We sell low-priced flying toys under our own brand and have them made under contract.
We need a palm-sized camera quadcopter with propeller guards, for beginners of 14 and over.

1. Volume is 200,000 a year. It is a cheap product, so every piece and every minute of assembly must earn its place.
2. The maker is a general toy and electronics factory. It has a toolroom, presses, moulding, machining, die cutting, printing, circuit assembly and wiring lines, and the usual suppliers of motors, batteries, cameras, rubber and hardware.
3. Ready to fly, it fits a case compartment of 110 x 95 x 35 mm.
4. Flying mass is 36 g with its battery.
5. It hovers for 7 minutes on a charge, from a 3.7 V lithium supply, drawing no more than 11 W.
6. The guards keep walls off the blades at the sides and a flat hand off them from above. Owners can change propellers at home.
7. A 720p camera looks forward. The pilot sets its angle before take-off, anywhere from level to straight down, and it stays there. A finger forcing it past either end, at 0.2 N m, does no damage. A second, fixed camera looks down.
8. It works with our remote: control at 2.4 GHz, video by Wi-Fi. It holds its height by itself.
9. The battery is changed by hand and charged outside the aircraft with the micro USB cable in our kit. It must not connect the wrong way round, and must stay in against a pull of 15 N.
10. It survives a hard landing on one corner, taken as 7.5 N upward.
11. Lights tell nose from tail in a dim room.
12. Use is dry, indoors or outdoors in calm air.

---

**Seven minutes against 36 grams**

Flight time and mass pull against each other. A 420 mAh cell holds 3.7 x 0.42 = 1.55 Wh. Using 85 % of it at 11 W gives 7.2 minutes. That cell weighs 9.5 g, and the aircraft comes to 40.9 g.

To reach 36 g I could shrink the cell to 4.6 g, or about 203 mAh. Hover power would fall to about 9 W, but the flight would last only 3.7 x 0.203 x 0.85 / 9 = 0.071 h, or about 4.3 minutes. A buyer notices that sooner than 4.9 g, so I keep the larger cell, and the miss on mass stands. Seven minutes at 36 g would need 9 x 7 / 60 / 0.85 / 3.7 = 0.334 Ah, a cell of 7.6 g, and 3 g less plastic in walls mostly under 1 mm already. So I ask you: may it weigh 40.9 g and a little over, or will a flight of less than 4.3 minutes do, since the leads and the charging circuit would come off the cell too?

**Four rotors in a 110 x 95 box**

The body has to house a cell 16 mm wide, and comes out 21 mm wide. The rotors stand beside it, 56 mm apart across and 39 mm along. The guard rings are 42 mm outside, so the two on each side overlap and share a wall. A square pattern of 56 mm would be 99.9 mm long over the ring clips, which is too long.

The propellers are 32.6 mm across. The box would take 37 mm, but at equal thrust torque grows with diameter: 0.44 x 37 / 32.6 = 0.50 mN m, over the small motor's 0.45 rating. At 28 mm the motors would need 9.3 x 32.6 / 28 = 10.8 W, and the total would pass 11 W.

**What the motors must give**

The centre of mass lies 1.1 mm behind the middle of the rotors, so the rear pair carries (19.5 + 1.1) / 39 = 53 %. I estimate hover torque at 0.39 mN m in front and 0.44 behind, at about 30,500 rpm. Brushed coreless motors of 6 x 15 mm are rated at 0.45 and peak at 0.75.

At 0.5 mN m an ampere plus 0.1 A of friction, they draw 0.88 and 0.98 A. At 2.5 V that is 2 x 2.5 x (0.88 + 0.98) = 9.3 W. The electronics add about 1.2 W. Full throttle should lift about 70 g, or 1.7 times the weight.

A 7 x 16 mm motor would run cooler, but scaled by volume it adds about 0.8 g at each corner. Direct drive needs no gears, and the sleeve bearings come inside the can.

**One frame for guards, motors and battery**

Separate arms and rings would need joints at every corner. Instead one polypropylene moulding holds the lower body, four rings, four motor sockets and the pack's bay. Polypropylene is light and bends in a crash.

Each socket also forms a foot. Its bore is 5.95 mm at the mouth and closes by 0.55 degrees, which grips the 6 mm can. Three struts run from socket to ring. Shared equally between them, 7.5 N on a foot gives 2.5 x 14.2 / 2 = 18 N mm at a strut's end. On a section 1.3 wide and 2.1 deep that is about 19 MPa, against a yield of about 30. But the strut nearest the body is held most stiffly and will take more. Blade tips pass the body 1.2 mm away. I estimate that they move 0.5 mm toward it in such a landing.

The bay is open below, so four beams, 1 mm thick and 4 mm deep, tie the left rings to the right ones above the pack. They also carry the flight board, and their ends centre the shell.

**Cages that come off**

A dome moulded with the frame would shut the propellers in. Two separate twin cages snap over the rings instead, each with five tabs. The barbs' backs slope at 25 degrees, so a firm pull frees them. Each cage also traps the light strips in their ring grooves, blue in front and magenta behind.

**A camera that stays where it is put**

A servo would add mass and a control channel for an angle that is set before take-off. The camera sits in a two-part ABS drum on 3 mm axles, held half in the frame and half in the shell. An O-ring of 1 mm section on each axle is squeezed to 0.8 mm. I estimate 5 mN m of friction. The lens unit, 0.68 g at about 6 mm, needs only 0.04.

Two lugs on the drum meet a sill at level, and the lens barrel meets a pad at 90 degrees. At 0.2 N m the lugs take 0.2 / 0.0065 = 31 N together. The pad takes 0.2 / 0.008 = 25 N, and the stress in the wall behind it is still to be worked out.

**A pack that cannot connect backwards**

A bare cell on a lead would save 3.6 g and still leave 37.3 g, with a soft pouch in the owner's hands. I give it a case of flame-retardant polypropylene that slides in from the tail on four hooks. A micro USB socket hangs under the pack's board, its mouth 0.2 mm inside the case's face; without it the kit's cable would have nothing to plug into. The charger and protection are to go onto the same board.

A key in the frame enters a slot in the pack's floor. A reversed pack meets that key 0.9 mm short of the contact blades.

A square hook on a sprung leaf drops into the lid. The leaf lies in line with the pull: 15 N on its narrowest 2.9 x 1.5 mm is 3.4 MPa. The finger that carries the hook over the lid's edge is 2.6 x 2.1 mm and lies 1.7 mm above the pull, so it bears 15 / 5.46 + 15 x 1.7 / 1.91 = 16 MPa. Pushing a rod in the belly lifts the hook.

Two blades a pole carry 5 A continuously and 10 A at peak. Hover takes 11 / 3.7 = 3 A and full throttle 6.8 A.

**Boards, leads and two series of plugs**

The flight board carries control, motion sensing, a barometer for height and the motor switches. The barometer presses 0.3 mm into open-cell foam, which keeps draught and light off it. The video board sits 3.8 mm above, with air on both faces.

Motor leads rise in a duct beside the can, lie in a channelled strut and cross the ring in a trough. Lights and motors use different plug series, because a 3 V strip on a motor's header would see up to 4.2 V. The camera's ribbon has a slack loop behind the drum.

**Tools for 200,000 a year**

At this volume all the plastic pieces are injection moulded. The frame parts at its widest line, z = 14.5 mm, and needs no slides, so its channels and grooves open up or down. Propellers are nylon, for tough thin blades. The foams are die-cut. Motors, cell, cameras, video board, connectors and O-rings are bought. One size of tapping screw, 1.4 x 4, serves all ten places.

**Assembly and service**

Lights, belly camera, foam and motors go into the frame. The flight board follows with its plugs, then the button and the video board. The finished camera drops into its half-seats, and the shell closes over it with three screws from below. Propellers and cages go on next, and the pack slides in last. Owners pull a cage off and prise the propeller from its shaft against the motor can.

**Check against the brief**

- Volume: met for the frame. One frame a shot at an assumed 30 s is 1,670 press hours, of 8,760 in a year. Price and assembly time: not worked out, and due before tools are ordered.
- Size: met, 99.9 x 86.3 x 31.4 mm over clips, lens and hump, in 110 x 95 x 35.
- Mass: missed, 40.9 g against 36, and the leads and the charging circuit add to that. I need your answer on it before release.
- Flight time and power: 7.2 minutes at 11 W by calculation, to be tested. The rear motors hover only about 2 % under their rated torque. The leads and the charging circuit can use that up: torque must be recalculated with them, and over 0.45 mN m the motors must grow.
- Guards: met for walls, with rings 4.7 mm beyond the blade tips, and for a flat hand laid on the cages, which clear the spinners by 2.2 mm. How hard it may press is to be tested. A fingertip can still pass between the ribs, or beside the body, and reach a turning blade. So the instructions and the box must carry a warning to keep fingers away until the propellers stand still.
- Propeller change: to be tested. The press fit's grip varies widely with the bore's tolerance, from 0.02 to 0.08 mm of interference. If either extreme fails, the band must narrow.
- Cameras: the range is met, level to 90 degrees, with a second camera in the belly. Holding and the 0.2 N m push are to be tested.
- Remote, video and height hold: to be tested. The video board has no heat sink, so it is switched off after 2 minutes on the ground.
- Battery: reversal is met, by the key's 0.9 mm. Hand change isn't shown: the push that the catch's rod needs has to be calculated. Charging by micro USB is missed: the model has its board, opening and socket, but not the circuit. Two things have to be worked out: a charge current whose heat the closed case can shed, and a cell protection that passes 6.8 A and cuts off under the cell's 10.5 A. Charger and protection must go onto that board and be tested before release, with their mass counted. The catch is sized for 15 N, to be tested, but a hard tail-first crash can still unlatch it. If drops on the tail do so, the hook's 0.9 mm bite must grow.
- Landing: to be tested, for strength and blade clearance. The struts bear about 19 MPa by calculation if they share equally; their true shares must be found before release.
- Lights: met, two colours.
- Dry use: met. There are no seals, and the openings serve as air ways.

design.py (build123d, millimetres) builds the pieces and their assembly, and ends with product, the parts list, where each made piece names the folder of its shop programs. Its other words: bodies: what moves as one, the first standing still; joins: how the copies of a body hold; joints: a tree, each at 0 in the pose drawn; after: joints that move first; holds_by: the pair that keeps a setting, or hand, or load; stops: copies that meet at the end of a range; cables: drawn only; order: each copy with the way it comes from, and how far; show: about six seconds of the product at work; comes_out: pulls right out; limbs: a latch, tab or flap that bends as part of its piece; yearly: how many are made in a year; spec: the ratings, loads, sizes and flows of such a product; drives: what moves each axis; balances: it walks, flies, swims or balances; tolerances: datums, sizes and fits that matter, by piece. Part 1 of 2:

FILE: design.py
"""Palm-sized camera quadcopter with lit guard rings and dome cages. The nose points to -y."""
import functools
import math

from build123d import *


# Rotor pattern and main levels
ROTOR_X, ROTOR_Y = 28, 19.5
SEAM = 18.5  # top of the rings, rim of the shell and axis of the camera
SPLIT = 14.5  # the frame's widest line
BELLY, CHIN, BOW_R, BILGE_R = 3, 9, 5, 2.1
DRAFT = 0.6
PP_WALL, FLOOR, ABS_WALL = 0.8, 0.95, 0.95  # FLOOR: the frame's belly, decks and end walls

# Body: y, half width, crease, top, bottom, depth of the shoulder
HALF, TAIL, TAIL_R = 10.5, 42, 6
WIDEST, CROWN = 18, 0.3
BODY_ROWS = [
    (-43, 7.9, 7.3, 21, 15.5, 2), (-42.8, 8.3, 7.4, 23, 13.25, 2.9), (-42.4, 8.7, 7.4, 24.4, 11.9, 3.5), (-41.6, 9.2, 7.5, 26.2, 10.5, 4.2),
    (-40.2, 9.8, 7.5, 28.1, 9.5, 4.7), (-38, 10.25, 7.5, 29.7, 9.1, 5), (-35, 10.45, 7.4, 30.6, CHIN, 5), (-31, HALF, 7.3, 30.9, CHIN, 5),
    (-26, HALF, 7.3, 31.1, CHIN, 5), (-19, HALF, 7.3, 31.1, CHIN, 5), (-10, HALF, 7.3, 30.7, CHIN, 5), (0, HALF, 7.3, 29.8, CHIN, 5),
    (10, HALF, 7.3, 28.4, CHIN, 5), (19, HALF, 7.3, 26.8, CHIN, 4.8), (26, HALF, 7.3, 25.2, CHIN, 4.4), (31, HALF, 7.3, 23.9, CHIN, 3.9),
    (35, HALF, 7.3, 22.7, CHIN, 3.3), (37.7, 10.25, 7.2, 21.8, CHIN, 2.8), (39.5, 9.4, 6.8, 21.1, CHIN, 2.3), (41, 7.8, 5.9, 20.6, CHIN, 2),
    (41.7, 6.3, 4.9, 20.3, CHIN, 1.8), (TAIL, 4.8, 3.8, 20.1, CHIN, 1.6)]
FORK_X, FORK_Y, FORK_EDGE = 5.9, -28, 0.4  # half the gap between the cheeks at their foot, its root, and the radius of its edges
CHEEK_Y, PRONG_Y, POCKET_Y = -32.8, -36.9, -39.3  # where the shell's cheeks, the axle prongs and the cheeks' hollows end
ROOM_X = 9.5  # half width inside the frame
COVE, CREVICE_R = 1.1, 0.45  # blends between the body's flanks and the rings' tops and sides

# Guard rings, in the front left ring's own angles
RING_IN, RING_OUT, RING_FOOT = 18, 21, 13.2
GROOVE_IN, GROOVE_OUT, GROOVE_FLOOR, GROOVE_LIP = 18.9, 19.95, 15.5, 17.7
GROOVE_R = (GROOVE_IN + GROOVE_OUT) / 2
LIGHT_FROM, LIGHT_TO, LIGHT_POINTS = -146, 66, 6
CLIP_ANGLES, CLIP_GAP, CLIP_RIB, CLIP_OUT, CLIP_CATCH, CLIP_TOP = (-90, 0), 3.5, 0.8, 21.95, 15.7, 18
STRUT_ANGLES, LEAD_ANGLE, STRUT_W = (-90, 35), 145, 1.3
STRUT_LOW, STRUT_HIGH, STRUT_D = 10.9, 14.3, 2.1  # the lead channel's top edge at the socket and at the ring; depth of all struts
LEAD_WAY, DUCT_R, TROUGH = 1.3, 3.3, 17.3  # width of the lead channel, the place of its duct, and its floor across the ring
LIGHT_WAY_END = -168
SOCKET_R, SOCKET_TOP, LEDGE, SOLE = 3.85, 11.3, 2, 1.1
WINDOW_ANGLES, WINDOW_W, WINDOW_TOP = (-32, 90, -148), 2.5, 8.2

# Coreless motor 6 x 15
MOTOR_D, MOTOR_L, MOTOR_CAP, SHAFT_D, SHAFT_OUT = 6, 15, 0.8, 0.8, 4.5
MOTOR_TOP = LEDGE + MOTOR_CAP + MOTOR_L
SOCKET_BORE = MOTOR_D - 0.05  # at its mouth

# Propeller: radius, trailing edge (y, z), leading edge (y, z)
PROP_Z, HUB_R, HUB_H, SPINNER_H, BLADES = 19.2, 2.85, 4.6, 7.2, 3
HUB_BORE, HUB_BAND = 0.75, 0.03  # a press fit on the motor's shaft, and its tolerance each way
BLADE_T, CAMBER = (0.22, 0.85, 0.6, 0.85, 0.22), 0.05
BLADE_ROWS = [(2.3, -1.4, 0.8, 1.4, 2.7), (4.5, -2.4, 0.6, 2.4, 3.2), (7.5, -3.3, 0.5, 3, 3.4), (11, -3.1, 0.8, 2.8, 2.7), (13.8, -2.7, 1.1, 2.4, 2.4),
              (15.4, -2.3, 1.2, 2.1, 2.2), (16.2, -1.7, 1.3, 1.5, 2)]  # a pitch of 22
HUB_SEAT = MOTOR_TOP + SHAFT_OUT - PROP_Z  # the shaft's end stops the hub

# Cage
CAGE_TOP, CAGE_R, CAGE_T, CAGE_HUB, CAGE_RIB = 29.7, 19.55, 1.1, 2.1, 1.15  # the ribs' thickness
HOOP_R, BASE_HOOP_H, ARCH_X, SPOKES = 14.2, 1.7, -8.4, 6
TAB_IN, TAB_OUT, TAB_W, TAB_SLIT, TAB_END, TAB_PLAY = 20.25, 21.05, 2.4, 1, 14.5, 0.1
BARB, BARB_SLOPE = 0.45, 25  # the barbs' backs slope, so that a firm pull frees the cage
BARB_TIP = CLIP_CATCH - (BARB - TAB_PLAY) * math.tan(math.radians(BARB_SLOPE))
WAIST_TAB = ARCH_X - 2 + (TAB_IN + TAB_OUT) / 2  # a fifth tab, turned round and shifted by this, holds the arches down

# Camera
TILT_Y, TILT_RANGE = -34, 90
DRUM_R, DRUM_X, AXLE_D, AXLE_END = 5.6, 5.6, 3, 7.4
LENS_D, LENS_FRONT, LENS_BACK, NECK_D, COLLAR_Y = 10, -10.2, -6.4, 8, -4.3
DRUM_WALL, SENSOR_W, SENSOR_BACK = 1.15, 7.4, 1
ORING_D, ORING_X, ORING_GAP, ORING_LEAD = 2.8, 5.6, 0.8, 0.4  # O-ring 2.8 x 1, stretched onto its axle and squeezed 20 %
LUG_R, LUG_T, LUG_X = 7, 1.8, (2.6, 4.9)  # the lugs lie on the sill when the lens is level
RIBBON_ANGLE, RIBBON_W = 12, 4
CAMERA_PINS, PIN_D = [(2.7, 2.7), (2.7, -2.7)], 1.2
SILL, LINTEL, RIBBON_SILL = SEAM - LUG_T / 2, 22.7, 14.8
BELLY_CAMERA, BELLY_SEAT, BELLY_LENS_D, BELLY_SENSOR = (-4.9, -21.7), 5.4, 4, (5, 2.2)  # the second camera looks down

# Pack and its bay
PACK_X, PACK_FRONT, PACK_END, PACK_SEAM, PACK_TOP = 9.3, -18, 37.5, 7.8, 12.7  # it lies forward in the bay to balance the aircraft
PACK_CORNER, PACK_FACET = 32, (7.6, 35.3)
PACK_WALL, PACK_FLOOR, PACK_LAP, PACK_PLAY, PACK_GUIDE = 0.9, 0.75, 0.8, 0.2, 0.1  # PACK_GUIDE: the play that is left where the contacts meet
PACK_SCREWS, PACK_SEAT = [(7, PACK_FRONT + 2.3), (-7, PACK_FRONT + 2.3), (0, PACK_END - 2.4)], PACK_SEAM + 1
HOOKS_Y, HOOK_L, HOOK_X, HOOK_LEAD = (-3.4, 18.5), 3.6, (6, 6.95, 8.1), (1.5, 0.5)
RAIL_X, RAIL_LOW = 7.2, PACK_TOP + PACK_PLAY
RAIL_TOP = RAIL_LOW + PP_WALL
HOOK_TOP = RAIL_TOP + PACK_PLAY + PP_WALL
DECK_Y, DECK_LOW = 25.2, HOOK_TOP + 0.3
DECK_TOP = DECK_LOW + FLOOR
BEAMS, BEAM_T, BEAM_X = (-10, 0, 10, DECK_Y + 0.6), 1, 9  # they tie the left rings to the right ones over the bay
CONTACT_X, CONTACT_W, CONTACT_PITCH, CONTACTS = -1.3, 6.4, 1.2, 5
SOCKET_Y, HEADER_Y = PACK_FRONT + 2.9, PACK_FRONT - 1.8
KEY_X, KEY_W, KEY_L, KEY_TOP = -2, 2.4, 4.6, 4.6  # stops a reversed pack short of the blades
CATCH_X, CATCH_SLOT = 3.7, (PACK_FRONT + 4.6, PACK_FRONT + 6.6)
CATCH_ROOT, CATCH_W, CATCH_T, CATCH_BITE, CATCH_LIFT = -25, 6.6, 1.5, 0.9, 5.9
CATCH_Z, FINGER_W, FINGER_Y = PACK_TOP - CATCH_BITE / 2, 2.6, PACK_FRONT - 2.9
CHARGE_LAMP = (3.3, PACK_FRONT + 2.4)
CELL_T, CELL_W, CELL_L, CELL_Y, TERRACE = 7.5, 16, 37.5, PACK_FRONT + 12.6, 2.5  # the cell's sealed end lies under the board
CELL_TABS, TAB_JOINT, THERMISTOR = (-4.7, 4.7), (CELL_Y - 5.7, CELL_Y - 3.7), (5.2, CELL_Y - 1.3)
CUSHION_SIZE = (10, 14, 1)  # squeezed to 0.7 by the lid
PACK_BOARD_Y, PACK_BOARD_L, PACK_BOARD_X = PACK_FRONT + 1.1, 11.2, (4.85, 8.1)
PACK_BOARD_STEP, PACK_BOARD_NOTCH, PACK_BOARD_RESTS = 3.45, (7.1, 10.2), (4.7, 8.3)
SKIRT_LOW, SCALLOP = BELLY + 1.7, (4, 28, 10.2)  # the bay's sides are cut away for finger and thumb: from, to and top
USB_W, USB_LOW = 8.6, 4.8  # opening for a USB micro-B socket

# Screws 1.4 x 4 and their bosses
PILOT, CLEAR, BOSS_R, HEAD_ROOM = 1.1, 1.6, 1.5, 2.9
WELLS, WELL_SEAT, TAIL_SCREW = [(8.2, -29.6), (-8.2, -29.6)], SEAM - 0.9, (0, 36)

# Boards
BOARD_T, BOARD_Z, BOARD_X, BOARD_Y = 0.8, 19, 8.9, (-22.2, 27.8)
BOARD_TOP = BOARD_Z + BOARD_T
BOARD_WAIST, BOARD_NOTCHES = 7.4, [(-23, -19.2), (-8, -4), (4, 8), (20.6, 29)]  # the leads come up through the notches
BOARD_SCREWS, VIDEO_POSTS = [(-1.3, BEAMS[0]), (-4.5, BEAMS[3])], [(-5.3, BEAMS[0]), (5.3, BEAMS[1])]
POST_HOLE = 2 * BOSS_R + 0.1
MOTOR_PLUG, LIGHT_PLUGS = (3.9, 5.6), {-1: (6.3, 15.5), 1: (6.3, 12.6)}  # from the middle, outward
PLUG_PITCH, PLUG_H, PLUG_MOUTH = 1.2, 1.4, 2.3  # JST ACH, for the motors
LIGHT_PITCH, LIGHT_HEADER_W, LIGHT_HEADER_H, LIGHT_MOUTH, LIGHT_BACK = 0.8, 3.8, 1.75, 1.5, 1.25  # Hirose DF52, for the lights: neither series mates with the other
LIGHT_NOSE, LIGHT_GRIP = (2.4, 2, 1), (3.2, 1.3, 1.4)  # width, length and height of its plug, inside and outside the header
BAROMETER, FOAM_SIZE, FOAM_RIM, FOAM_Z = (5.2, 22.9), (2.6, 4.6, 2), 0.6, BOARD_Z - 2.7  # the sensor, 1 high, presses 0.3 into its foam
ANTENNA_L, ANTENNA_D, ANTENNA_FEED = 31, 0.7, (6.2, 26.8)  # a quarter wave at 2.4 GHz
VIDEO_SIZE, VIDEO_Y, VIDEO_Z, RIBBON_X = (14, 30), -8.5, BOARD_TOP + 3.8, (0, BELLY_CAMERA[0])
STACK_Y, STACK_PITCH, STACK_PINS, STACK_H = -15, 1.27, 4, 2.7
BUTTON_Y, BUTTON_D, BUTTON_TOP, BUTTON_COLLAR = 20, 5.5, 27, (-1, 0.05)
SWITCH_W, SWITCH_BODY, SWITCH_H, PLUNGER_D, SWITCH_TRAVEL = 6, 3.5, 5, 3.5, 0.25  # 6 x 6 tactile switch

UP = (Align.CENTER, Align.CENTER, Align.MIN)


def rise(height, angle=DRAFT):
    return abs(height) * math.tan(math.radians(angle))


def polar(radius, angle):
    return radius * math.cos(math.radians(angle)), radius * math.sin(math.radians(angle))


def outline(points):
    with BuildSketch() as sketch:
        with BuildLine():
            Polyline(*points, close=True)
        make_face()
    return sketch.sketch


def drafted(sketch, z0, z1, draft=DRAFT):
    """The sketch at z0, narrowing by the draft on its way up or down to z1."""
    with BuildPart() as solid:
        extrude(sketch.face(), abs(z1 - z0), taper=draft)
        if solid.part.center().Z * (z1 - z0) < 0:
            mirror(about=Plane.XY, mode=Mode.REPLACE)
    return solid.part.translate((0, 0, z0))


def block(x0, x1, y0, y1, z0, z1, draft=0, radius=0):
    """A box with these sizes at z0. Toward z1 a positive draft narrows it, a negative one widens it."""
    grow = rise(z1 - z0, -draft) if draft < 0 else 0
    with BuildSketch() as plan:
        with Locations(((x0 + x1) / 2, (y0 + y1) / 2)):
            Rectangle(abs(x1 - x0) + 2 * grow, abs(y1 - y0) + 2 * grow)
        if radius:
            fillet(plan.vertices(), radius + grow)
    return drafted(plan.sketch, z1, z0, -draft) if draft < 0 else drafted(plan.sketch, z0, z1, draft)


def turned(points, start=0, end=360):
    """An outline of (radius, z) revolved about z."""
    with BuildPart() as solid:
        revolve(Plane.XZ.rotated((0, 0, start)) * outline(points), Axis.Z, end - start)
    return solid.part


def post(radius, z0, z1, draft=DRAFT):
    """A round post with this radius at z0, narrowing toward z1."""
    return turned([(0, z0), (radius, z0), (radius - rise(z1 - z0, draft), z1), (0, z1)])


def web(points, width, plane=Plane.XZ):
    """An outline on an upright plane, given a width across it."""
    with BuildPart() as solid:
        extrude(plane * outline(points), width / 2, both=True)
    return solid.part


def both_sides(solid):
    return [solid, solid.mirror(Plane.YZ)]


# ---------------------------------------------------------------- body skin
def section(y, half, crease, top, bottom, shoulder, lean):
    """Across the body: a crown between two creases, soft shoulders, drafted flanks and rounded lower edges."""
    edge = min(1.6, (WIDEST - bottom) / 2)
    foot = half - lean * rise(WIDEST - bottom - edge, 1)
    edges = [Edge.make_bezier((-crease, y, top), (0, y, top + 2 * CROWN), (crease, y, top)), Edge.make_line((edge - foot, y, bottom), (foot - edge, y, bottom))]
    for s in (1, -1):
        edges += [Edge.make_bezier((s * crease, y, top), (s * (half - 0.1 * (half - crease)), y, top - 0.45 * shoulder),
                                   (s * (half - rise(top - shoulder - WIDEST, 1)), y, top - shoulder), (s * half, y, WIDEST)),
                  Edge.make_line((s * half, y, WIDEST), (s * foot, y, bottom + edge)),
                  Edge.make_bezier((s * foot, y, bottom + edge), (s * (foot - 0.05), y, bottom), (s * (foot - edge), y, bottom))]
    return Wire(edges)


@functools.cache
def skin(wall=0):
    """The outside of the body, or with a wall the room inside it, open downward."""
    if not wall:
        return Solid.make_loft([section(*row, 1) for row in BODY_ROWS])
    sections = []
    for before, (y, half, crease, top, _, shoulder), after in zip(BODY_ROWS[3:], BODY_ROWS[4:-2], BODY_ROWS[5:]):
        across, down = (wall * math.hypot(1, (after[k] - before[k]) / (after[0] - before[0])) for k in (1, 3))
        sections.append(section(y, half - 1.1 * across - 0.15 * (y < CHEEK_Y + 1), crease - across / 2, top - down, BELLY, shoulder - 0.7 * down, -0.7))
    return Solid.make_loft(sections)


def fork_gap(grow=0):
    """The gap between the cheeks, which widens upward."""
    return block(-FORK_X - grow, FORK_X + grow, -50, FORK_Y - 0.1 + grow, CHIN - 0.5, 33, -DRAFT, 0.6 + grow)


def cove():
    """The blend from the left flank onto the rings and their waist."""
    with BuildSketch(Plane.XZ) as profile:
        with BuildLine():
            Polyline((HALF - 0.1, SEAM + COVE + 0.3), (HALF - 0.5, SEAM + COVE + 0.3), (HALF - 0.5, SEAM), (HALF + COVE, SEAM), (HALF + COVE, SEAM + 0.25))
            RadiusArc((HALF + COVE, SEAM + 0.25), (HALF - 0.1, SEAM + COVE + 0.3), 1.3 * COVE)
        make_face()
    with BuildPart() as blend:
        extrude(profile.sketch, CHEEK_Y + 0.5, both=True)
        with Locations((ROTOR_X, ROTOR_Y), (ROTOR_X, -ROTOR_Y)):
            add(post(RING_IN + 0.1, SEAM - 1, SEAM + 2, 0), mode=Mode.SUBTRACT)
    return blend.part


def o_ring_lead_ins():
    """Chamfers on both sides of the seam, which squeeze the O-rings as camera and shell go in."""
    face = FORK_X + rise(SEAM - CHIN + 0.5)
    notch = web([(face - 0.2, SEAM - ORING_LEAD - 0.5), (face + ORING_LEAD, SEAM), (face - 0.2, SEAM + ORING_LEAD + 0.5)], ORING_D + 2.2)
    return both_sides(notch.translate((0, TILT_Y, 0)))


def make_shell():
    with BuildPart() as room:
        add(skin(PP_WALL))
        add(fork_gap(PP_WALL), mode=Mode.SUBTRACT)
        add(block(-12, 12, -50, POCKET_Y, CHIN - 0.5, 33, -DRAFT), mode=Mode.SUBTRACT)  # the cheeks' tips stay solid as bumpers
    with BuildPart() as bosses:
        x, y = WELLS[0]
        add(both_sides(block(FORK_X + 0.5, HALF, y - BOSS_R + 0.15, y + BOSS_R - 0.15, SEAM, 33, -DRAFT)))
        with Locations(TAIL_SCREW):
            add(post(BOSS_R, DECK_TOP, 33, -DRAFT))
        add(skin(PP_WALL / 2), mode=Mode.INTERSECT)
    with BuildPart() as shell:
        add(skin())
        add(fork_gap(), mode=Mode.SUBTRACT)
        fork = [edge for edge in shell.edges() if abs(edge.center().X) < FORK_X + 0.3 and edge.center().Y < FORK_Y + 0.5]
        fillet([edge for edge in fork if edge.bounding_box().size.Z < SEAM], FORK_EDGE)  # all but its upright inner corners
        add(both_sides(cove()))
        add(block(-15, 15, CHEEK_Y, 50, SEAM, 0, -DRAFT), mode=Mode.SUBTRACT)
        add(room.part, mode=Mode.SUBTRACT)
        add(block(-7.3, 7.3, PRONG_Y, -30, SEAM, 0, -DRAFT), mode=Mode.SUBTRACT)  # room for the frame's prongs
        add(block(-5.2, 5.2, FORK_Y - 1, FORK_Y + 1.5, LINTEL, SEAM - 1, -DRAFT), mode=Mode.SUBTRACT)  # way for ribbon and lugs, and for warm air
        add([axle_seats(), *o_ring_lead_ins()], mode=Mode.SUBTRACT)
        add(bosses.part)
        with Locations(*[(x, y, SEAM) for x, y in WELLS]):
            Cylinder(PILOT / 2, 9.5, align=UP, mode=Mode.SUBTRACT)
        with Locations((*TAIL_SCREW, DECK_TOP)):
            Cylinder(PILOT / 2, 5.5, align=UP, mode=Mode.SUBTRACT)
        with Locations((0, BUTTON_Y, 22)):
            Cylinder(BUTTON_D / 2 + 0.3, 8, align=UP, mode=Mode.SUBTRACT)
    return shell.part


def axle_seats():
    with BuildPart() as seats:
        with Locations((0, TILT_Y, SEAM)):
            Cylinder(AXLE_D / 2 + 0.15, 2 * AXLE_END + 0.6, rotation=(0, 90, 0))
    return seats.part


def make_button():
    """Origin on the plunger's top. Its face follows the slope of the body."""
    top, slope, (low, high), side = BUTTON_TOP - BOARD_TOP - SWITCH_H, 12, BUTTON_COLLAR, SWITCH_W / 2 + 0.15
    with BuildPart() as button:
        add(post(BUTTON_D / 2 + 0.03, low, top + 1))
        face = Plane(origin=(0, 0, top)).rotated((-slope, 0, 0))
        split(bisect_by=face, keep=Keep.BOTTOM)
        fillet(button.faces().sort_by(Axis.Z)[-1].edges(), 0.3)
        add(post(BUTTON_D / 2 + 0.7, low, high))  # the collar keeps it under the shell
        add(block(-1.5, 1.5, -side - 1.05, side + 1.05, low - 1.3, high))  # two skirts clock it on the switch's body
        add(block(-2, 2, -side, side, low - 2, low), mode=Mode.SUBTRACT)
        add(turned([(0, low), (PLUNGER_D / 2 + 0.3, low), (PLUNGER_D / 2 + 0.1, low + 0.3), (PLUNGER_D / 2 + 0.1, 0), (1.2, 0), (1.2, top - 1.2), (0, top - 1.2)]), mode=Mode.SUBTRACT)
    return button.part


# ---------------------------------------------------------------- frame
def strut(width, top, end):
    """A strut along +x, from the socket up to the ring."""
    return web([(3.3, STRUT_LOW), (RING_IN + 0.2, top), (RING_IN + 0.4, top + 0.6), (end, top + 0.6), (end, top - STRUT_D), (RING_IN, top - STRUT_D), (3.3, STRUT_LOW - STRUT_D)], width)


def window():
    return block(1.9, 5, -WINDOW_W / 2, WINDOW_W / 2, WINDOW_TOP, -1, -DRAFT)


def socket_bore(z):
    """The bore's radius, which closes on the can by the draft."""
    return SOCKET_BORE / 2 - rise(SOCKET_TOP - 0.4 - z, 0.55)


def make_socket():
    """Motor socket and foot, with its windows and lead duct."""
    duct, bore = polar(DUCT_R, LEAD_ANGLE), SOCKET_BORE / 2
    with BuildPart() as socket:
        add(turned([(0, 0), (2.6, 0), (SOCKET_R - 0.11, 1.2), (SOCKET_R, SOCKET_TOP), (0, SOCKET_TOP)]))
        with Locations(duct):
            add(turned([(0, 0.3), (0.9, 0.3), (1.4, 0.9), (1.52, SOCKET_TOP), (0, SOCKET_TOP)]))
        for angle in WINDOW_ANGLES:
            add(window(), rotation=(0, 0, angle), mode=Mode.SUBTRACT)
        add(turned([(0, 0), (2.6, 0), (2.9, 0.4), (2.9, SOLE), (0, SOLE)]))
        for angle in STRUT_ANGLES:
            add(strut(STRUT_W, RING_FOOT + STRUT_D, RING_IN + 0.6), rotation=(0, 0, angle))
        add(strut(LEAD_WAY + 2 * PP_WALL, STRUT_HIGH, 23), rotation=(0, 0, LEAD_ANGLE))
        add(turned([(0, SOLE), (2.3, SOLE), (2.3, LEDGE), (socket_bore(LEDGE), LEDGE), (bore, SOCKET_TOP - 0.4), (bore + 0.25, SOCKET_TOP), (0, SOCKET_TOP)]), mode=Mode.SUBTRACT)
        with Locations(duct):
            add(post(LEAD_WAY / 2 + 0.1, SOCKET_TOP + 1, SOLE), mode=Mode.SUBTRACT)
        add(block(1, DUCT_R, -LEAD_WAY / 2 + 0.05, LEAD_WAY / 2 - 0.05, SOLE, LEDGE + 0.5), rotation=(0, 0, LEAD_ANGLE), mode=Mode.SUBTRACT)  # the leads' way from under the cap
    return socket.part


def lead_ways():
    """For the motor's leads a channel up the strut and a shallow trough over the ring, for the light's the end of its groove."""
    with BuildPart() as motor:
        add(web([(2, STRUT_LOW - 1.3), (RING_IN - 1, STRUT_HIGH - 1.3), (RING_IN + 0.6, TROUGH - 0.7), (RING_IN + 1.6, TROUGH), (23.6, TROUGH), (23.6, SEAM + 1), (2, SEAM + 1)], 3))
        add(block(0, 25, -LEAD_WAY / 2 + 0.05, LEAD_WAY / 2 - 0.05, STRUT_LOW - 2, SEAM + 1, -DRAFT), mode=Mode.INTERSECT)
    light = turned([(GROOVE_R - 0.46, GROOVE_LIP), (GROOVE_R + 0.46, GROOVE_LIP), (GROOVE_R + 0.46, SEAM + 1), (GROOVE_R - 0.46, SEAM + 1)], LIGHT_WAY_END, LIGHT_FROM + 1)
    return [motor.part.rotate(Axis.Z, LEAD_ANGLE), light]


def tab_slot(start):
    """The slot that a tab of the cage snaps through, along +x."""
    return block(start, TAB_OUT + TAB_PLAY, -TAB_W / 2 - TAB_PLAY, TAB_W / 2 + TAB_PLAY, GROOVE_FLOOR, SEAM + 1)


def clip_window():
    """The opening under a clip's bar, where the tab's barbs spread. Its back keeps the tab off the light strip."""
    return block(TAB_IN - TAB_PLAY, CLIP_OUT + 1, -CLIP_GAP / 2, CLIP_GAP / 2, RING_FOOT, CLIP_CATCH)


def make_clip():
    """Two ribs and a bar on the outside of a ring, along +x."""
    with BuildPart() as clip:
        with Locations((0, (CLIP_GAP + CLIP_RIB) / 2 - 0.05), (0, -(CLIP_GAP + CLIP_RIB) / 2 + 0.05)):
            add(block(RING_OUT - 0.5, CLIP_OUT, -CLIP_RIB / 2 - 0.05, CLIP_RIB / 2 + 0.05, SPLIT, CLIP_TOP, DRAFT))
        add(block(RING_OUT - 0.5, CLIP_OUT - 0.06, -CLIP_GAP / 2 - 0.3, CLIP_GAP / 2 + 0.3, CLIP_CATCH, CLIP_TOP))
    return clip.part


def at_waist(solid):
    """Carries a tab, or what takes it, from the outside of a ring to the waist."""
    return solid.rotate(Axis.Z, 180).translate((WAIST_TAB, 0, 0))


def waist_pocket():
    """Coring under the deck between the two rings of the left side, round the collar of the cage's fifth tab."""
    side = TAB_W / 2 + TAB_PLAY + 0.75
    with BuildPart() as pocket:
        add(block(HALF + 0.3, ROTOR_X + 6, -5.2, 5.2, SEAM - FLOOR, 12, -DRAFT))
        with Locations((ROTOR_X, ROTOR_Y), (ROTOR_X, -ROTOR_Y)):
            add(post(RING_IN + 0.98, SEAM, 11), mode=Mode.SUBTRACT)
        with Locations((ROTOR_X, 0)):
            add(at_waist(block(TAB_IN - TAB_PLAY - 0.75, TAB_OUT + TAB_PLAY + 0.75, -side, side, CLIP_CATCH, SEAM, -DRAFT)), mode=Mode.SUBTRACT)
    return pocket.part


def crevice_blend():
    """Fills the sharp angle between a ring and the body's flank."""
    x = HALF + 0.05 + CREVICE_R - ROTOR_X
    y = -math.sqrt((RING_OUT + CREVICE_R) ** 2 - x ** 2)
    with BuildPart() as blend:
        add(drafted(outline([(x - 0.7, y), (x, y), (0.97 * x, 0.97 * y), (x - 0.7, y + 2.6)]), SPLIT, SEAM, 0))
        with Locations((x, y)):
            add(post(CREVICE_R + 0.03, SPLIT, SEAM, -1), mode=Mode.SUBTRACT)
    return blend.part


@functools.cache
def make_guard():
    """The front left ring with socket, struts and clips, about its rotor."""
    with BuildPart() as guard:
        add(turned([(RING_IN, RING_FOOT), (19.2, RING_FOOT), (RING_OUT, SPLIT), (RING_OUT - 0.07, SEAM), (RING_IN + 0.07, SEAM), (RING_IN, SPLIT)]))
        with BuildPart() as waist:
            add(block(ROOM_X - ROTOR_X, 0, ROTOR_Y - 8, ROTOR_Y, SPLIT, SEAM))
            Cylinder(RING_IN + 1, 2 * SEAM + 2, mode=Mode.SUBTRACT)
        add(crevice_blend())
        add(turned([(GROOVE_IN + 0.045, GROOVE_FLOOR), (GROOVE_OUT - 0.045, GROOVE_FLOOR), (GROOVE_OUT, SEAM + 1), (GROOVE_IN, SEAM + 1)], LIGHT_FROM, LIGHT_TO), mode=Mode.SUBTRACT)
        add(turned([(GROOVE_R, GROOVE_LIP), (RING_OUT + 1, GROOVE_LIP), (RING_OUT + 1, SEAM + 1), (GROOVE_R, SEAM + 1)], LIGHT_FROM + 5, LIGHT_TO - 1), mode=Mode.SUBTRACT)
        for angle in CLIP_ANGLES:
            add(make_clip(), rotation=(0, 0, angle))
            add([tab_slot(GROOVE_R), clip_window()], rotation=(0, 0, angle), mode=Mode.SUBTRACT)
        add(make_socket())
        add(block(ROOM_X + 0.25 - ROTOR_X, 30, -30, ROTOR_Y, -1, SEAM + 1), mode=Mode.INTERSECT)  # it ends in the body's wall and at its neighbour
    return guard.part


def at_rotors(solid):
    """A solid about the front left rotor, and its mirror images at the three others."""
    left = solid.translate((ROTOR_X, -ROTOR_Y, 0))
    return both_sides(left) + both_sides(left.mirror(Plane.XZ))


def tub_plan(front, half, back):
    with BuildSketch() as plan:
        with Locations((0, (front + back) / 2)):
            Rectangle(2 * half, back - front)
        fillet(plan.vertices().group_by(Axis.Y)[-1], TAIL_R + half - HALF)
    return plan.sketch


def belly(wall=0):
    """The lower body under its widest line, or the room inside a wall."""
    with BuildPart() as solid:
        add(drafted(tub_plan(FORK_Y - 0.1 + wall, HALF + 0.05 - 1.15 * wall, TAIL + 0.05 - wall), SPLIT, BELLY + wall))
        fillet(solid.faces().sort_by(Axis.Z)[0].edges().sort_by(Axis.Y)[0], BOW_R - wall)
        fillet(solid.faces().sort_by(Axis.Z)[0].edges().sort_by(Axis.X)[-1], BILGE_R - wall)
    return solid.part


def make_tub():
    """The outside of the lower body: belly, chin and the band that the rings join."""
    half, back = HALF + 0.05, TAIL + 0.05
    with BuildPart() as tub:
        add(belly())
        add(drafted(tub_plan(FORK_Y - 8, half, back), SPLIT, SEAM, 1))
        with BuildPart() as chin:
            add(block(-half, half, FORK_Y - 8, FORK_Y + 4, SPLIT, CHIN, DRAFT))
            fillet(chin.faces().sort_by(Axis.Z)[0].edges().filter_by(Axis.Y), 1.4)
        add(block(-15, 15, -50, CHEEK_Y, CHIN - 1, SEAM + 1, -DRAFT), mode=Mode.SUBTRACT)
    return tub.part


def frame_rooms():
    """What is hollowed from above: the nose room, the room over the rails and the room over the rear deck."""
    front = FORK_Y + FLOOR
    with BuildPart() as nose:
        add(belly(FLOOR))
        add(block(-15, 15, front, PACK_FRONT - 1.1, RAIL_TOP, 0, DRAFT), mode=Mode.INTERSECT)
    middle = block(-ROOM_X - 0.05, ROOM_X + 0.05, front, DECK_Y, RAIL_TOP, SEAM + 1, -DRAFT)
    rear = drafted(tub_plan(DECK_Y - 4, ROOM_X + 0.02, TAIL - FLOOR - 0.08), DECK_TOP, SEAM + 1, -DRAFT)
    return [nose.part, middle, rear]


def frame_bay():
    """What is hollowed from below: the pack's bay, which narrows to centre the contacts, and the way of the hooks under the rear deck."""
    lean, (start, end, top) = rise(RAIL_LOW - PACK_SEAM), SCALLOP
    half, guide = PACK_X + PACK_PLAY - lean, PACK_X + PACK_GUIDE - lean
    side = [(guide, PACK_FRONT + lean), (guide, PACK_FRONT + 5), (half, PACK_FRONT + 8), (half, 50)]
    with BuildPart() as bay:
        add(drafted(outline(side + [(-x, y) for x, y in side[::-1]]), RAIL_LOW, 0, -DRAFT))
        add(block(-RAIL_X, RAIL_X, PACK_FRONT + 0.2, DECK_Y + 1, RAIL_TOP + 0.5, RAIL_LOW - 1))
        add(block(-BEAM_X, BEAM_X, DECK_Y - 0.1, 50, DECK_LOW, RAIL_LOW - 1))
        for y in BEAMS[:-1]:  # the rails pause under the beams
            add(block(-BEAM_X, BEAM_X, y - BEAM_T / 2 - 0.15, y + BEAM_T / 2 + 0.15, RAIL_TOP + 0.5, RAIL_LOW - 1))
        add(block(-15, 15, PACK_END + 0.5, 50, SPLIT - 0.3, 0, -DRAFT))
        add(web([(PACK_FRONT + 1, 0), (PACK_FRONT + 1, SKIRT_LOW), (start, SKIRT_LOW), (start + 5, top), (end - 5, top), (end, SKIRT_LOW), (PACK_END - 3, SKIRT_LOW),
                 (PACK_END - 1, SKIRT_LOW + 1), (PACK_END + 0.6, SKIRT_LOW + 4), (PACK_END + 0.6, 0)], 30, Plane.YZ))
        add(web([(DECK_Y - 1.2, RAIL_TOP), (DECK_Y, RAIL_TOP - 0.42), (DECK_Y, RAIL_TOP + 0.1)], 2 * BEAM_X, Plane.YZ))  # lead-ins at the rails' ends
        add(block(-HOOK_X[0] + 0.4, HOOK_X[0] - 0.4, TAIL - 1.2, 51, RAIL_LOW, DECK_TOP), mode=Mode.SUBTRACT)  # the tail wall comes down between the hooks
    return bay.part


def cross_wall(y, thickness, opening):
    """A wall across the room, over the rails. It carries the flight board, and its ends centre the shell."""
    side = [*opening, (ROOM_X + 0.3, opening[-1][1]), (ROOM_X + 0.3, SEAM - 0.1), (ROOM_X, SEAM - 0.1), (ROOM_X, SEAM + 0.2), (ROOM_X - 0.3, BOARD_Z)]
    with BuildPart() as wall:
        add(web(side + [(-x, z) for x, z in side[::-1]], 3))
        add(block(-12, 12, -thickness / 2, thickness / 2, BOARD_Z, RAIL_LOW, -DRAFT), mode=Mode.INTERSECT)
    return wall.part.translate((0, y, 0))


def make_catch():
    """A tapered leaf in line with the pull, a stiff finger with a square hook, and a rod that ends flush with the belly and lifts it."""
    back, hook, top, tip = PACK_FRONT - 0.4, CATCH_SLOT[0] + 0.3, RAIL_LOW + 2.1, PACK_TOP - CATCH_BITE
    leaf = [(CATCH_W / 2, CATCH_ROOT - 0.2), (CATCH_W / 2, CATCH_ROOT + 0.4), (FINGER_W / 2 + 0.15, FINGER_Y), (FINGER_W / 2 + 0.15, FINGER_Y + 0.6)]
    with BuildPart() as catch:
        add(web([(FINGER_Y + 0.1, BELLY), (back - 0.8, BELLY), (back, RAIL_LOW), (hook, RAIL_LOW), (hook, tip), (hook + 0.4, tip), (hook + 2, RAIL_LOW + 0.4), (hook + 2, top - 0.6),
                 (hook + 1.4, top), (FINGER_Y + 1.4, top), (FINGER_Y, CATCH_Z + CATCH_T / 2)], 20, Plane.YZ))
        add(block(CATCH_X - FINGER_W / 2, CATCH_X + FINGER_W / 2, CATCH_ROOT, 0, top, BELLY, DRAFT), mode=Mode.INTERSECT)
        add(drafted(outline([(CATCH_X + x, y) for x, y in leaf] + [(CATCH_X - x, y) for x, y in leaf[::-1]]), CATCH_Z - CATCH_T / 2, CATCH_Z + CATCH_T / 2, 0))
    return catch.part


def catch_root():
    """A cored box on the front wall, from which the leaf springs."""
    x0, x1, top = CATCH_X - CATCH_W / 2, CATCH_X + CATCH_W / 2, CATCH_Z + CATCH_T / 2 + 0.5
    with BuildPart() as root:
        add(block(x0 - 0.1, x1 + 0.1, FORK_Y, CATCH_ROOT + 0.1, top, BELLY, -DRAFT))
        add(block(x0 + 1, x1 - 1, FORK_Y + FLOOR, CATCH_ROOT - FLOOR, top + 1, BELLY, DRAFT), mode=Mode.SUBTRACT)
        add(belly(FLOOR / 2), mode=Mode.INTERSECT)
    return root.part


def catch_window():
    """The opening under the catch, which also lets air in to the boards."""
    return block(CATCH_X - CATCH_W / 2 - 0.3, RAIL_X + 0.1, CATCH_ROOT, PACK_FRONT + 0.1, RAIL_TOP, BELLY - 1, -DRAFT)


def bulkhead_opening():
    return block(CONTACT_X - CONTACT_W / 2 - 0.2, RAIL_X, PACK_FRONT - 2.5, PACK_FRONT + 0.3, KEY_TOP, BOARD_Z + 1, -DRAFT)


def foam_tray(low, top, rim):
    """The outline of the barometer's foam with a rim round it, in front of the last beam."""
    (x, y), (width, length, _) = BAROMETER, FOAM_SIZE
    return block(x - width / 2 - rim, x + width / 2 + rim, y - length / 2 - rim, y + length / 2 + rim, low, top, radius=1 + rim)


def belly_bore():
    """The bore for the downward camera's lens barrel, with three crush ribs that stand 0.12 into it."""
    r = BELLY_LENS_D / 2
    with BuildPart() as bore:
        add(post(r + 0.08, 0, BELLY_SEAT, 0))
        with PolarLocations(0, 3):
            add(web([(r - 0.12, 0), (r - 0.12, BELLY_SEAT - 0.5), (r + 0.1, BELLY_SEAT), (r + 0.1, 0)], 0.5), mode=Mode.SUBTRACT)
    return bore.part


def well_bore():
    return post(HEAD_ROOM / 2, WELL_SEAT, 0, -DRAFT)


def make_frame():
    with BuildPart() as frame:
        add(make_tub())
        add([*frame_rooms(), frame_bay()], mode=Mode.SUBTRACT)
        # Prongs carry the camera's axles, and tongues close the cheeks from below
        add(both_sides(block(FORK_X - 0.3, FORK_X + 1.3, PRONG_Y + 0.1, CHEEK_Y + 1, CHIN, SEAM, DRAFT)))
        add(both_sides(drafted(outline([(6.5, CHEEK_Y + 1), (9.25, CHEEK_Y + 1), (9.25, PRONG_Y + 1.4), (8.6, POCKET_Y + 0.3), (7, POCKET_Y + 0.3), (7, PRONG_Y + 0.3), (6.5, PRONG_Y + 0.3)]), CHIN + 0.2, CHIN + 1.15, 0)))
        add(fork_gap(), mode=Mode.SUBTRACT)
        add(block(-5.2, 5.2, FORK_Y - 1, FORK_Y + 1.5, SILL, SEAM + 1, -DRAFT), mode=Mode.SUBTRACT)
        add(block(-RIBBON_W / 2 - 0.4, RIBBON_W / 2 + 0.4, FORK_Y - 1, FORK_Y + 1.5, RIBBON_SILL, SEAM + 1, -DRAFT), mode=Mode.SUBTRACT)
        add(block(-1.5, 1.5, TILT_Y + LENS_D / 2, FORK_Y + 0.4, CHIN + 0.6, CHIN + 2.4, DRAFT))  # stops the lens when it looks straight down
        add([axle_seats(), *o_ring_lead_ins()], mode=Mode.SUBTRACT)
        # Bulkhead at the front of the bay, with the key and the catch
        add(cross_wall(PACK_FRONT - 0.53, FLOOR, [(1, RAIL_TOP - 0.3)]))
        add(bulkhead_opening(), mode=Mode.SUBTRACT)
        add(block(KEY_X - KEY_W / 2, KEY_X + KEY_W / 2, PACK_FRONT - 0.8, PACK_FRONT + KEY_L, BELLY, KEY_TOP, radius=0.6))
        add(catch_root())
        add(catch_window(), mode=Mode.SUBTRACT)
        add(make_catch())
        # Seat of the downward camera
        with Locations(BELLY_CAMERA):
            add(post(BELLY_LENS_D / 2 + FLOOR, BELLY_SEAT, BELLY + 0.55, 0))
            add(belly_bore(), mode=Mode.SUBTRACT)
        # Beams, with the bosses of the flight board and the posts that dowel it and carry the video board
        for y in BEAMS:
            add(cross_wall(y, BEAM_T, [(BEAM_X - 0.5, DECK_LOW), (BEAM_X, DECK_LOW - 0.5), (BEAM_X, RAIL_TOP - 0.3)]))
        add(foam_tray(DECK_LOW, FOAM_Z + 0.5, FOAM_RIM))
        add(foam_tray(FOAM_Z, FOAM_Z + 1, -0.05), mode=Mode.SUBTRACT)
        with Locations(*BOARD_SCREWS):
            add(post(BOSS_R, DECK_LOW, BOARD_Z))
            add(post(PILOT / 2, BOARD_Z, DECK_LOW), mode=Mode.SUBTRACT)
        with Locations(*VIDEO_POSTS):
            add(turned([(0, DECK_LOW), (BOSS_R + rise(BOARD_Z - DECK_LOW), DECK_LOW), (BOSS_R - 0.05, VIDEO_Z - 0.3), (BOSS_R - 0.3, VIDEO_Z), (0, VIDEO_Z)]))
            add(post(PILOT / 2 + 0.02, VIDEO_Z, DECK_LOW + 2), mode=Mode.SUBTRACT)
        # Screw wells in the cheeks, and a collar for the shell's tail boss
        with Locations(*WELLS):
            add(well_bore(), mode=Mode.SUBTRACT)
        with Locations(TAIL_SCREW):
            add(turned([(BOSS_R + 0.1, DECK_TOP), (BOSS_R + 0.9, DECK_TOP), (BOSS_R + 0.9, DECK_TOP + 1), (BOSS_R + 0.4, DECK_TOP + 1), (BOSS_R + 0.1, DECK_TOP + 0.6)]))
        with Locations(*WELLS, TAIL_SCREW):
            add(post(CLEAR / 2, DECK_LOW - 1, SEAM + 1, 0), mode=Mode.SUBTRACT)
        # The four guards
        add(at_rotors(make_guard()))
        add([*both_sides(waist_pocket()), *[way for notch in lead_ways() for way in at_rotors(notch)]], mode=Mode.SUBTRACT)
        add(both_sides(at_waist(tab_slot(TAB_IN - TAB_PLAY)).translate((ROTOR_X, 0, 0))), mode=Mode.SUBTRACT)
    return frame.part


def make_light_strip(hand=1):
    """A flexible LED strip as it lies in the front left ring (hand 1) or its mirror image."""
    start, end = LIGHT_FROM + 1, LIGHT_TO - 1
    with BuildPart() as strip:
        add(turned([(GROOVE_IN + 0.05, GROOVE_FLOOR), (GROOVE_OUT - 0.05, GROOVE_FLOOR), (GROOVE_OUT - 0.05, SEAM - 0.3), (GROOVE_OUT - 0.3, SEAM), (GROOVE_IN + 0.05, SEAM)], start, end))
        with Locations((0, 0, GROOVE_LIP + 0.4)):
            with PolarLocations(GROOVE_R + 0.7, LIGHT_POINTS, start + 7, end - start - 13, endpoint=True):
                Box(0.7, 1.6, 0.6)  # the LEDs
        if hand < 0:
            mirror(about=Plane.YZ, mode=Mode.REPLACE)
    return strip.part


# ---------------------------------------------------------------- cage
def dome(inset=0):
    """The solid under the cage's outer surface, or under one that lies further in."""
    with BuildPart() as solid:
        with BuildSketch(Plane.XZ):
            with BuildLine():
                Polyline((CAGE_R - inset, SEAM), (0, SEAM), (0, CAGE_TOP - inset), (1.5, CAGE_TOP - inset))
                knee, hip = (17.3 - 0.45 * inset, 26.2 - 0.9 * inset), (CAGE_R - 0.1 - inset, 23)
                ThreePointArc((1.5, CAGE_TOP - inset), (9.5 - 0.2 * inset, 28.8 - inset), knee)
                ThreePointArc(knee, (18.85 - 0.83 * inset, 24.9 - 0.55 * inset), hip)
                Line(hip, (CAGE_R - inset, SEAM))
            make_face()
        revolve(axis=Axis.Z)
    return solid.part.rotate(Axis.Z, 170)  # its seam lies in the open side

def cage_tab():
    """A bridge over the light strip, and two prongs that spring along the ring, so that their hold doesn't hang on the dome's stiffness."""
    inner, outer = TAB_SLIT / 2, TAB_W / 2
    prong = [(inner, SEAM), (inner + rise(SEAM - TAB_END), TAB_END), (outer - 0.25, TAB_END), (outer + BARB, BARB_TIP - 0.1), (outer + BARB, BARB_TIP),
             (outer, BARB_TIP + BARB * math.tan(math.radians(BARB_SLOPE))), (outer, SEAM)]
    with BuildPart() as tab:
        for s in (1, -1):
            add(web([(s * y, z) for y, z in prong], 2 * CLIP_OUT, Plane.YZ))
        add(block(TAB_IN, TAB_OUT, -TAB_W, TAB_W, SEAM, TAB_END - 1, DRAFT), mode=Mode.INTERSECT)
        add(web([(CAGE_R - 0.5, SEAM), (TAB_OUT, SEAM), (TAB_OUT, SEAM + 0.7), (TAB_OUT - 0.3, SEAM + 1), (CAGE_R - 0.5, SEAM + 1)], TAB_W))
    return tab.part


def make_cage():
    """Two domes in one piece; origin midway between their rotors."""
    reach, top = CAGE_R + 1, CAGE_TOP + 0.5
    with BuildPart() as ribs:
        for k in range(SPOKES // 2):
            add(block(-reach, reach, -CAGE_RIB / 2, CAGE_RIB / 2, SEAM, top, DRAFT), rotation=(0, 0, 90 + k * 360 / SPOKES))
        add(post(CAGE_HUB, top - 3, top, 0))
        add(turned([(HOOP_R - 0.9, 25), (HOOP_R, 25), (HOOP_R, top), (HOOP_R - 0.9, top)]))
        add(post(reach, SEAM, SEAM + BASE_HOOP_H, 0))
        add(block(-reach - 1, ARCH_X, -reach - 1, reach + 1, SEAM - 1, top + 1), mode=Mode.SUBTRACT)
        add(block(ARCH_X - CAGE_RIB / 2, ARCH_X + CAGE_RIB / 2, -reach, reach, SEAM, top, DRAFT))
    with BuildPart() as half:
        add(ribs.part)
        add(dome(), mode=Mode.INTERSECT)
        add(dome(CAGE_T), mode=Mode.SUBTRACT)
        for angle in CLIP_ANGLES:
            add(cage_tab(), rotation=(0, 0, angle))
    with BuildPart() as cage:
        with Locations((0, -ROTOR_Y)):
            add(half.part)
        mirror(about=Plane.XZ)
        add(block(-4.5, 4.5, -0.8, 0.8, SEAM, SEAM + BASE_HOOP_H))  # the domes share their hoop and one leg
        add(block(-0.5, 0.5, -0.8, 0.8, SEAM + 1, 24.2, DRAFT))
        add(block(ARCH_X - 0.45, ARCH_X + 0.45, -2.6, 2.6, SEAM, SEAM + BASE_HOOP_H))  # ties the arches' feet
        add(at_waist(cage_tab()))
    return cage.part


# ---------------------------------------------------------------- rotors
def camber_line(row, lifts=(0, 0, 0, 0, 0)):
    """Control points of one blade section from trailing to leading edge, each lifted off the camber line."""
    r, y0, z0, y1, z1 = row
    steep, bow = math.hypot(y1 - y0, z1 - z0) / (y1 - y0), CAMBER * (y1 - y0)
    return [(r, y0 + t * (y1 - y0), z0 + t * (z1 - z0) + arch * bow + lift * steep) for t, arch, lift in zip((0, 0.2, 0.55, 0.97, 1), (0, 0.9, 1.5, 0.3, 0), lifts)]


def make_propeller(hand=1):
    """Origin under the hub. Hand 1 lifts when it turns anticlockwise, seen from above."""
    sections = []
    for row in BLADE_ROWS:
        upper, lower = (camber_line(row, [s * t / 2 for t in BLADE_T]) for s in (1, -1))
        sections.append(Wire([Edge.make_bezier(*upper), Edge.make_line(upper[-1], lower[-1]), Edge.make_bezier(*lower[::-1]), Edge.make_line(lower[0], upper[0])]))
    with BuildPart() as propeller:
        add(turned([(0, 0), (HUB_R, 0), (HUB_R - rise(HUB_H), HUB_H), (2.3, 5.7), (1.4, SPINNER_H - 0.2), (1.1, SPINNER_H), (0, SPINNER_H)]))
        with PolarLocations(0, BLADES):
            add(Solid.make_loft(sections))
        add(turned([(1.1, 0), (2.1, 0), (2.05, HUB_H - 0.4), (1.15, HUB_H - 0.4)]), mode=Mode.SUBTRACT)  # coring
        add(turned([(0, 0), (0.6, 0), (HUB_BORE / 2, 0.3), (HUB_BORE / 2, HUB_SEAT), (0, HUB_SEAT)]), mode=Mode.SUBTRACT)
        add(post(0.5, SPINNER_H, HUB_H), mode=Mode.SUBTRACT)
        if hand < 0:
            mirror(about=Plane.XZ, mode=Mode.REPLACE)
    return propeller.part


def make_motor_can():
    """Origin on the can's front face."""
    with BuildPart() as can:
        with Locations((0, 0, -MOTOR_L)):
            Cylinder(MOTOR_D / 2, MOTOR_L, align=UP)
        fillet(can.edges().group_by(Axis.Z)[-1], 0.4)
        Cylinder(1.1, 0.5, align=UP)  # nose of the front sleeve bearing
        with Locations((0, 0, 0.5)):
            Hole(SHAFT_D / 2 + 0.03, MOTOR_L - 1.5)
    return can.part


def make_motor_cap():
    with BuildPart() as cap:
        with Locations((0, 0, -MOTOR_L - MOTOR_CAP)):
            Cylinder(MOTOR_D / 2 - 0.15, MOTOR_CAP, align=UP)
        chamfer(cap.edges().group_by(Axis.Z)[0], 0.15)
    return cap.part


def make_motor_shaft():
    with BuildPart() as shaft:
        with Locations((0, 0, 3 - MOTOR_L)):
            Cylinder(SHAFT_D / 2, SHAFT_OUT + MOTOR_L - 3, align=UP)
        chamfer(shaft.edges().group_by(Axis.Z)[-1], 0.1)
    return shaft.part


# ---------------------------------------------------------------- camera, about its tilt axis
def along_x(solid):
    """Turns a solid that was drawn along z so that it lies along x."""
    return Plane.YZ * solid


def along_lens(solid):
    return solid.rotate(Axis.X, -90)


def camera_collar():
    """Ends the lens bore in a land, where it would run out of the drum in a feather edge."""
    with BuildPart() as collar:
        add(along_lens(turned([(0, -1), (NECK_D / 2 + 1.15, -1), (NECK_D / 2 + 1.15, COLLAR_Y + 0.1), (0, COLLAR_Y)], -90, 90)))
        add(along_x(post(DRUM_R - DRUM_WALL / 2, -1, DRUM_X, 0)), mode=Mode.SUBTRACT)
    return collar.part


def make_camera_half(hand=1):
    """Hand 1 is the left half, with the pins; the right half has their holes."""
    axle, face, floor = AXLE_D / 2, ORING_X - ORING_GAP / 2, ORING_X - ORING_GAP / 2 - ABS_WALL
    with BuildPart() as half:
        add(along_x(turned([(DRUM_R, 0), (DRUM_R - 0.08, DRUM_X - 0.3), (DRUM_R - 0.4, DRUM_X), (axle + 1.2, DRUM_X), (axle + 1.15, face), (axle + 0.2, face), (axle, face + 0.2),
                            (axle, AXLE_END - 0.3), (axle - 0.3, AXLE_END), (0, AXLE_END), (0, AXLE_END - ABS_WALL), (axle - ABS_WALL, AXLE_END - ABS_WALL), (axle - ABS_WALL, floor),
                            (DRUM_R - DRUM_WALL - 0.08, floor), (DRUM_R - DRUM_WALL, 0)])))
        with Locations((0, 0, 2.8), (0, 0, -2.8)):
            add(block(SENSOR_W / 2 + 0.03, floor + 0.2, -1.4, 0.8, -0.5, 0.5))  # pads keep the square sensor, and so the horizon, level
        add(camera_collar())
        add(block(*LUG_X, DRUM_R - 0.5, LUG_R, -LUG_T / 2, LUG_T / 2))
        for y, z in CAMERA_PINS:  # their bosses also back up the sensor
            add(along_x(post(PIN_D / 2 + 1.03, 0, floor + 0.2, -DRAFT)).translate((0, y, z)))
            if hand > 0:
                add(along_x(turned([(0, -1.5), (PIN_D / 2 - 0.15, -1.5), (PIN_D / 2 - 0.03, -1.3), (PIN_D / 2 - 0.03, 0), (0, 0)])).translate((0, y, z)))
            else:
                add(along_x(post(PIN_D / 2, 0, 2.4, 0)).translate((0, y, z)), mode=Mode.SUBTRACT)
        add(along_lens(post(NECK_D / 2 + 0.05, -DRUM_R - 1, -1.5, 0)), mode=Mode.SUBTRACT)
        add(block(-1, RIBBON_W / 2 + 0.3, DRUM_R - 1.4, DRUM_R + 1, -0.45, 0.45).rotate(Axis.X, -RIBBON_ANGLE), mode=Mode.SUBTRACT)
        if hand < 0:
            mirror(about=Plane.YZ, mode=Mode.REPLACE)
    return half.part


def make_camera_module():
    r = LENS_D / 2
    with BuildPart() as module:
        add(along_lens(turned([(0, -1.6), (NECK_D / 2, -1.6), (NECK_D / 2, LENS_BACK), (r - 0.3, LENS_BACK), (r, LENS_BACK - 0.3), (r, LENS_FRONT + 0.3), (r - 0.3, LENS_FRONT),
                               (r - 0.7, LENS_FRONT), (r - 1.1, LENS_FRONT + 0.4), (r - 1.1, LENS_FRONT + 1.2), (0, LENS_FRONT + 1.2)])))
        add(block(-SENSOR_W / 2, SENSOR_W / 2, -1.6, SENSOR_BACK, -SENSOR_W / 2, SENSOR_W / 2))  # lens holder on the sensor's board
    return module.part


def make_camera_lens():
    r, back = LENS_D / 2 - 1.1, LENS_FRONT + 1.2
    with BuildPart() as lens:
        add(along_lens(turned([(0, back), (r, back), (r, back - 0.75), (r - 0.7, back - 0.75), (r - 0.9, back - 0.55), (1.9, back - 0.35), (0, back - 0.35)])))
        with BuildSketch(Plane.XY):
            with BuildLine():
                RadiusArc((0, back - 0.95), (1.7, back - 0.35), -2.7)
                Polyline((1.7, back - 0.35), (0, back - 0.35), (0, back - 0.95))
            make_face()
        revolve(axis=Axis.Y)
    return lens.part


def make_o_ring():
    with BuildPart() as ring:
        Torus(ORING_D / 2 + 0.5, 0.5)
    return ring.part


def make_belly_camera():
    """Origin on its seat, the lens down."""
    (side, height), r, front = BELLY_SENSOR, BELLY_LENS_D / 2, BELLY + 0.4 - BELLY_SEAT
    with BuildPart() as module:
        Box(side, side, height, align=UP)
        add(turned([(0, 0), (r, 0), (r, front + 0.2), (r - 0.2, front), (1.2, front), (0.7, front + 0.4), (0, front + 0.3)]))
    return module.part


# ---------------------------------------------------------------- electronics
def make_flight_board():
    with BuildPart() as board:
        with BuildSketch() as plan:
            with Locations((0, sum(BOARD_Y) / 2)):
                Rectangle(2 * BOARD_X, BOARD_Y[1] - BOARD_Y[0])
            for y0, y1 in BOARD_NOTCHES:
                with Locations((BOARD_WAIST + 2, (y0 + y1) / 2), (-BOARD_WAIST - 2, (y0 + y1) / 2)):
                    Rectangle(4, y1 - y0, mode=Mode.SUBTRACT)
            fillet(plan.vertices(), 0.6)
        extrude(amount=BOARD_T)
        with Locations(*BOARD_SCREWS):
            Hole(CLEAR / 2)
        with Locations(*VIDEO_POSTS):
            Hole(POST_HOLE / 2)
    return board.part


def plug_body(play=0):
    """A lead's plug, with the rib that keys it."""
    with BuildPart() as body:
        add(block(-1.4 - play, 1.4 + play, -PLUG_MOUTH - play, 1.3 + play, 0.25, PLUG_H + play))
        add(block(1, 1.7 + play, -0.2 - play, 0.6 + play, 0.25, PLUG_H + play))
    return body.part


def make_lead_header():
    """Its plug goes in from above, and the leads leave toward -y."""
    with BuildPart() as header:
        add(block(-2.1, 2.1, -PLUG_MOUTH, 2, 0, PLUG_H))
        add(plug_body(0.02), mode=Mode.SUBTRACT)
    return header.part


def make_lead_plug():
    with BuildPart() as plug:
        add(plug_body())
        chamfer(plug.faces().sort_by(Axis.Z)[0].edges(), 0.1)
    return plug.part


def light_plug_nose(play=0):
    """The part of a light's plug that enters its header, with the rib that keys it."""
    (width, length, height), middle = LIGHT_NOSE, LIGHT_HEADER_H / 2
    side, tip, low = width / 2 + play, length - LIGHT_MOUTH + play, middle - height / 2 - play
    with BuildPart() as nose:
        add(block(-side, side, -LIGHT_MOUTH, tip, low, middle + height / 2 + play))
        add(block(0, side + 0.3, -LIGHT_MOUTH, tip - 0.5, low, middle + play))
    return nose.part


def make_light_header():
    """Its plug slides in along the board, from -y."""
    with BuildPart() as header:
        add(block(-LIGHT_HEADER_W / 2, LIGHT_HEADER_W / 2, -LIGHT_MOUTH, LIGHT_BACK, 0, LIGHT_HEADER_H))
        add(light_plug_nose(0.02), mode=Mode.SUBTRACT)
        chamfer(header.faces().sort_by(Axis.Y)[0].inner_wires()[0].edges(), 0.15)
    return header.part


def make_light_plug():
    width, length, height = LIGHT_GRIP
    with BuildPart() as plug:
        add(light_plug_nose())
        chamfer(plug.faces().sort_by(Axis.Y)[-1].edges(), 0.3)
        with Locations((0, -LIGHT_MOUTH - length / 2, LIGHT_HEADER_H / 2)):
            Box(width, length, height)
    return plug.part


def make_video_socket():
    with BuildPart() as socket:
        Box(STACK_PINS * STACK_PITCH + 0.4, 1.8, STACK_H, align=UP)
        with GridLocations(STACK_PITCH, 0, STACK_PINS, 1):
            add(turned([(0, 0.4), (0.26, 0.4), (0.26, STACK_H - 0.3), (0.5, STACK_H), (0, STACK_H)]), mode=Mode.SUBTRACT)
    return socket.part


def make_switch_body():
    side = SWITCH_W / 2
    with BuildPart() as body:
        Box(SWITCH_W, SWITCH_W, SWITCH_BODY, align=UP)
        with Locations((0, 0, SWITCH_BODY)):
            Hole(PLUNGER_D / 2 + 0.1, 1.3)
        with Locations((0, 2.25), (0, -2.25)):
            add(both_sides(web([(side - 0.3, 1), (side - 0.3, 1.3), (side + 0.7, 1.3), (side + 0.7, 0.3), (side + 1.5, 0.3), (side + 1.5, 0), (side + 0.4, 0), (side + 0.4, 1)], 0.7)))
    return body.part


def make_switch_plunger():
    with BuildPart() as plunger:
        add(post(PLUNGER_D / 2, SWITCH_BODY - 0.8, SWITCH_H, 0))
        chamfer(plunger.faces().sort_by(Axis.Z)[-1].edges(), 0.15)
    return plunger.part


def make_blade_header():
    """Hangs under the flight board; its five pointed blades reach aft into the pack."""
    low = PACK_SEAM + BOARD_T + 0.3
    with BuildPart() as header:
        add(block(-CONTACT_W / 2, CONTACT_W / 2, -1.2, 1.2, low, BOARD_Z, radius=0.3))
        with GridLocations(CONTACT_PITCH, 0, CONTACTS, 1):
            add(drafted(outline([(-0.15, 1), (0.15, 1), (0.15, 4.9), (0.05, 5.4), (-0.05, 5.4), (-0.15, 4.9)]), low + 0.5, low + 2.2, 0))
    return header.part


def make_blade_socket():
    with BuildPart() as socket:
        Box(CONTACT_W, 3.4, 2.9, align=UP)
        with GridLocations(CONTACT_PITCH, 0, CONTACTS, 1):
            add(drafted(outline([(-0.57, -1.72), (0.57, -1.72), (0.16, -1), (0.16, 1.1), (-0.16, 1.1), (-0.16, -1)]), 0.4, 3, 0), mode=Mode.SUBTRACT)  # flared ways
    return socket.part


def make_foam_pad():
    """Open-cell foam without adhesive, pushed into a low tray and open to the air all round. It keeps draught and light off the barometer, and carries nothing."""
    with BuildPart() as pad:
        with BuildSketch():
            RectangleRounded(*FOAM_SIZE[:2], 1)
        extrude(amount=FOAM_SIZE[2])
    return pad.part
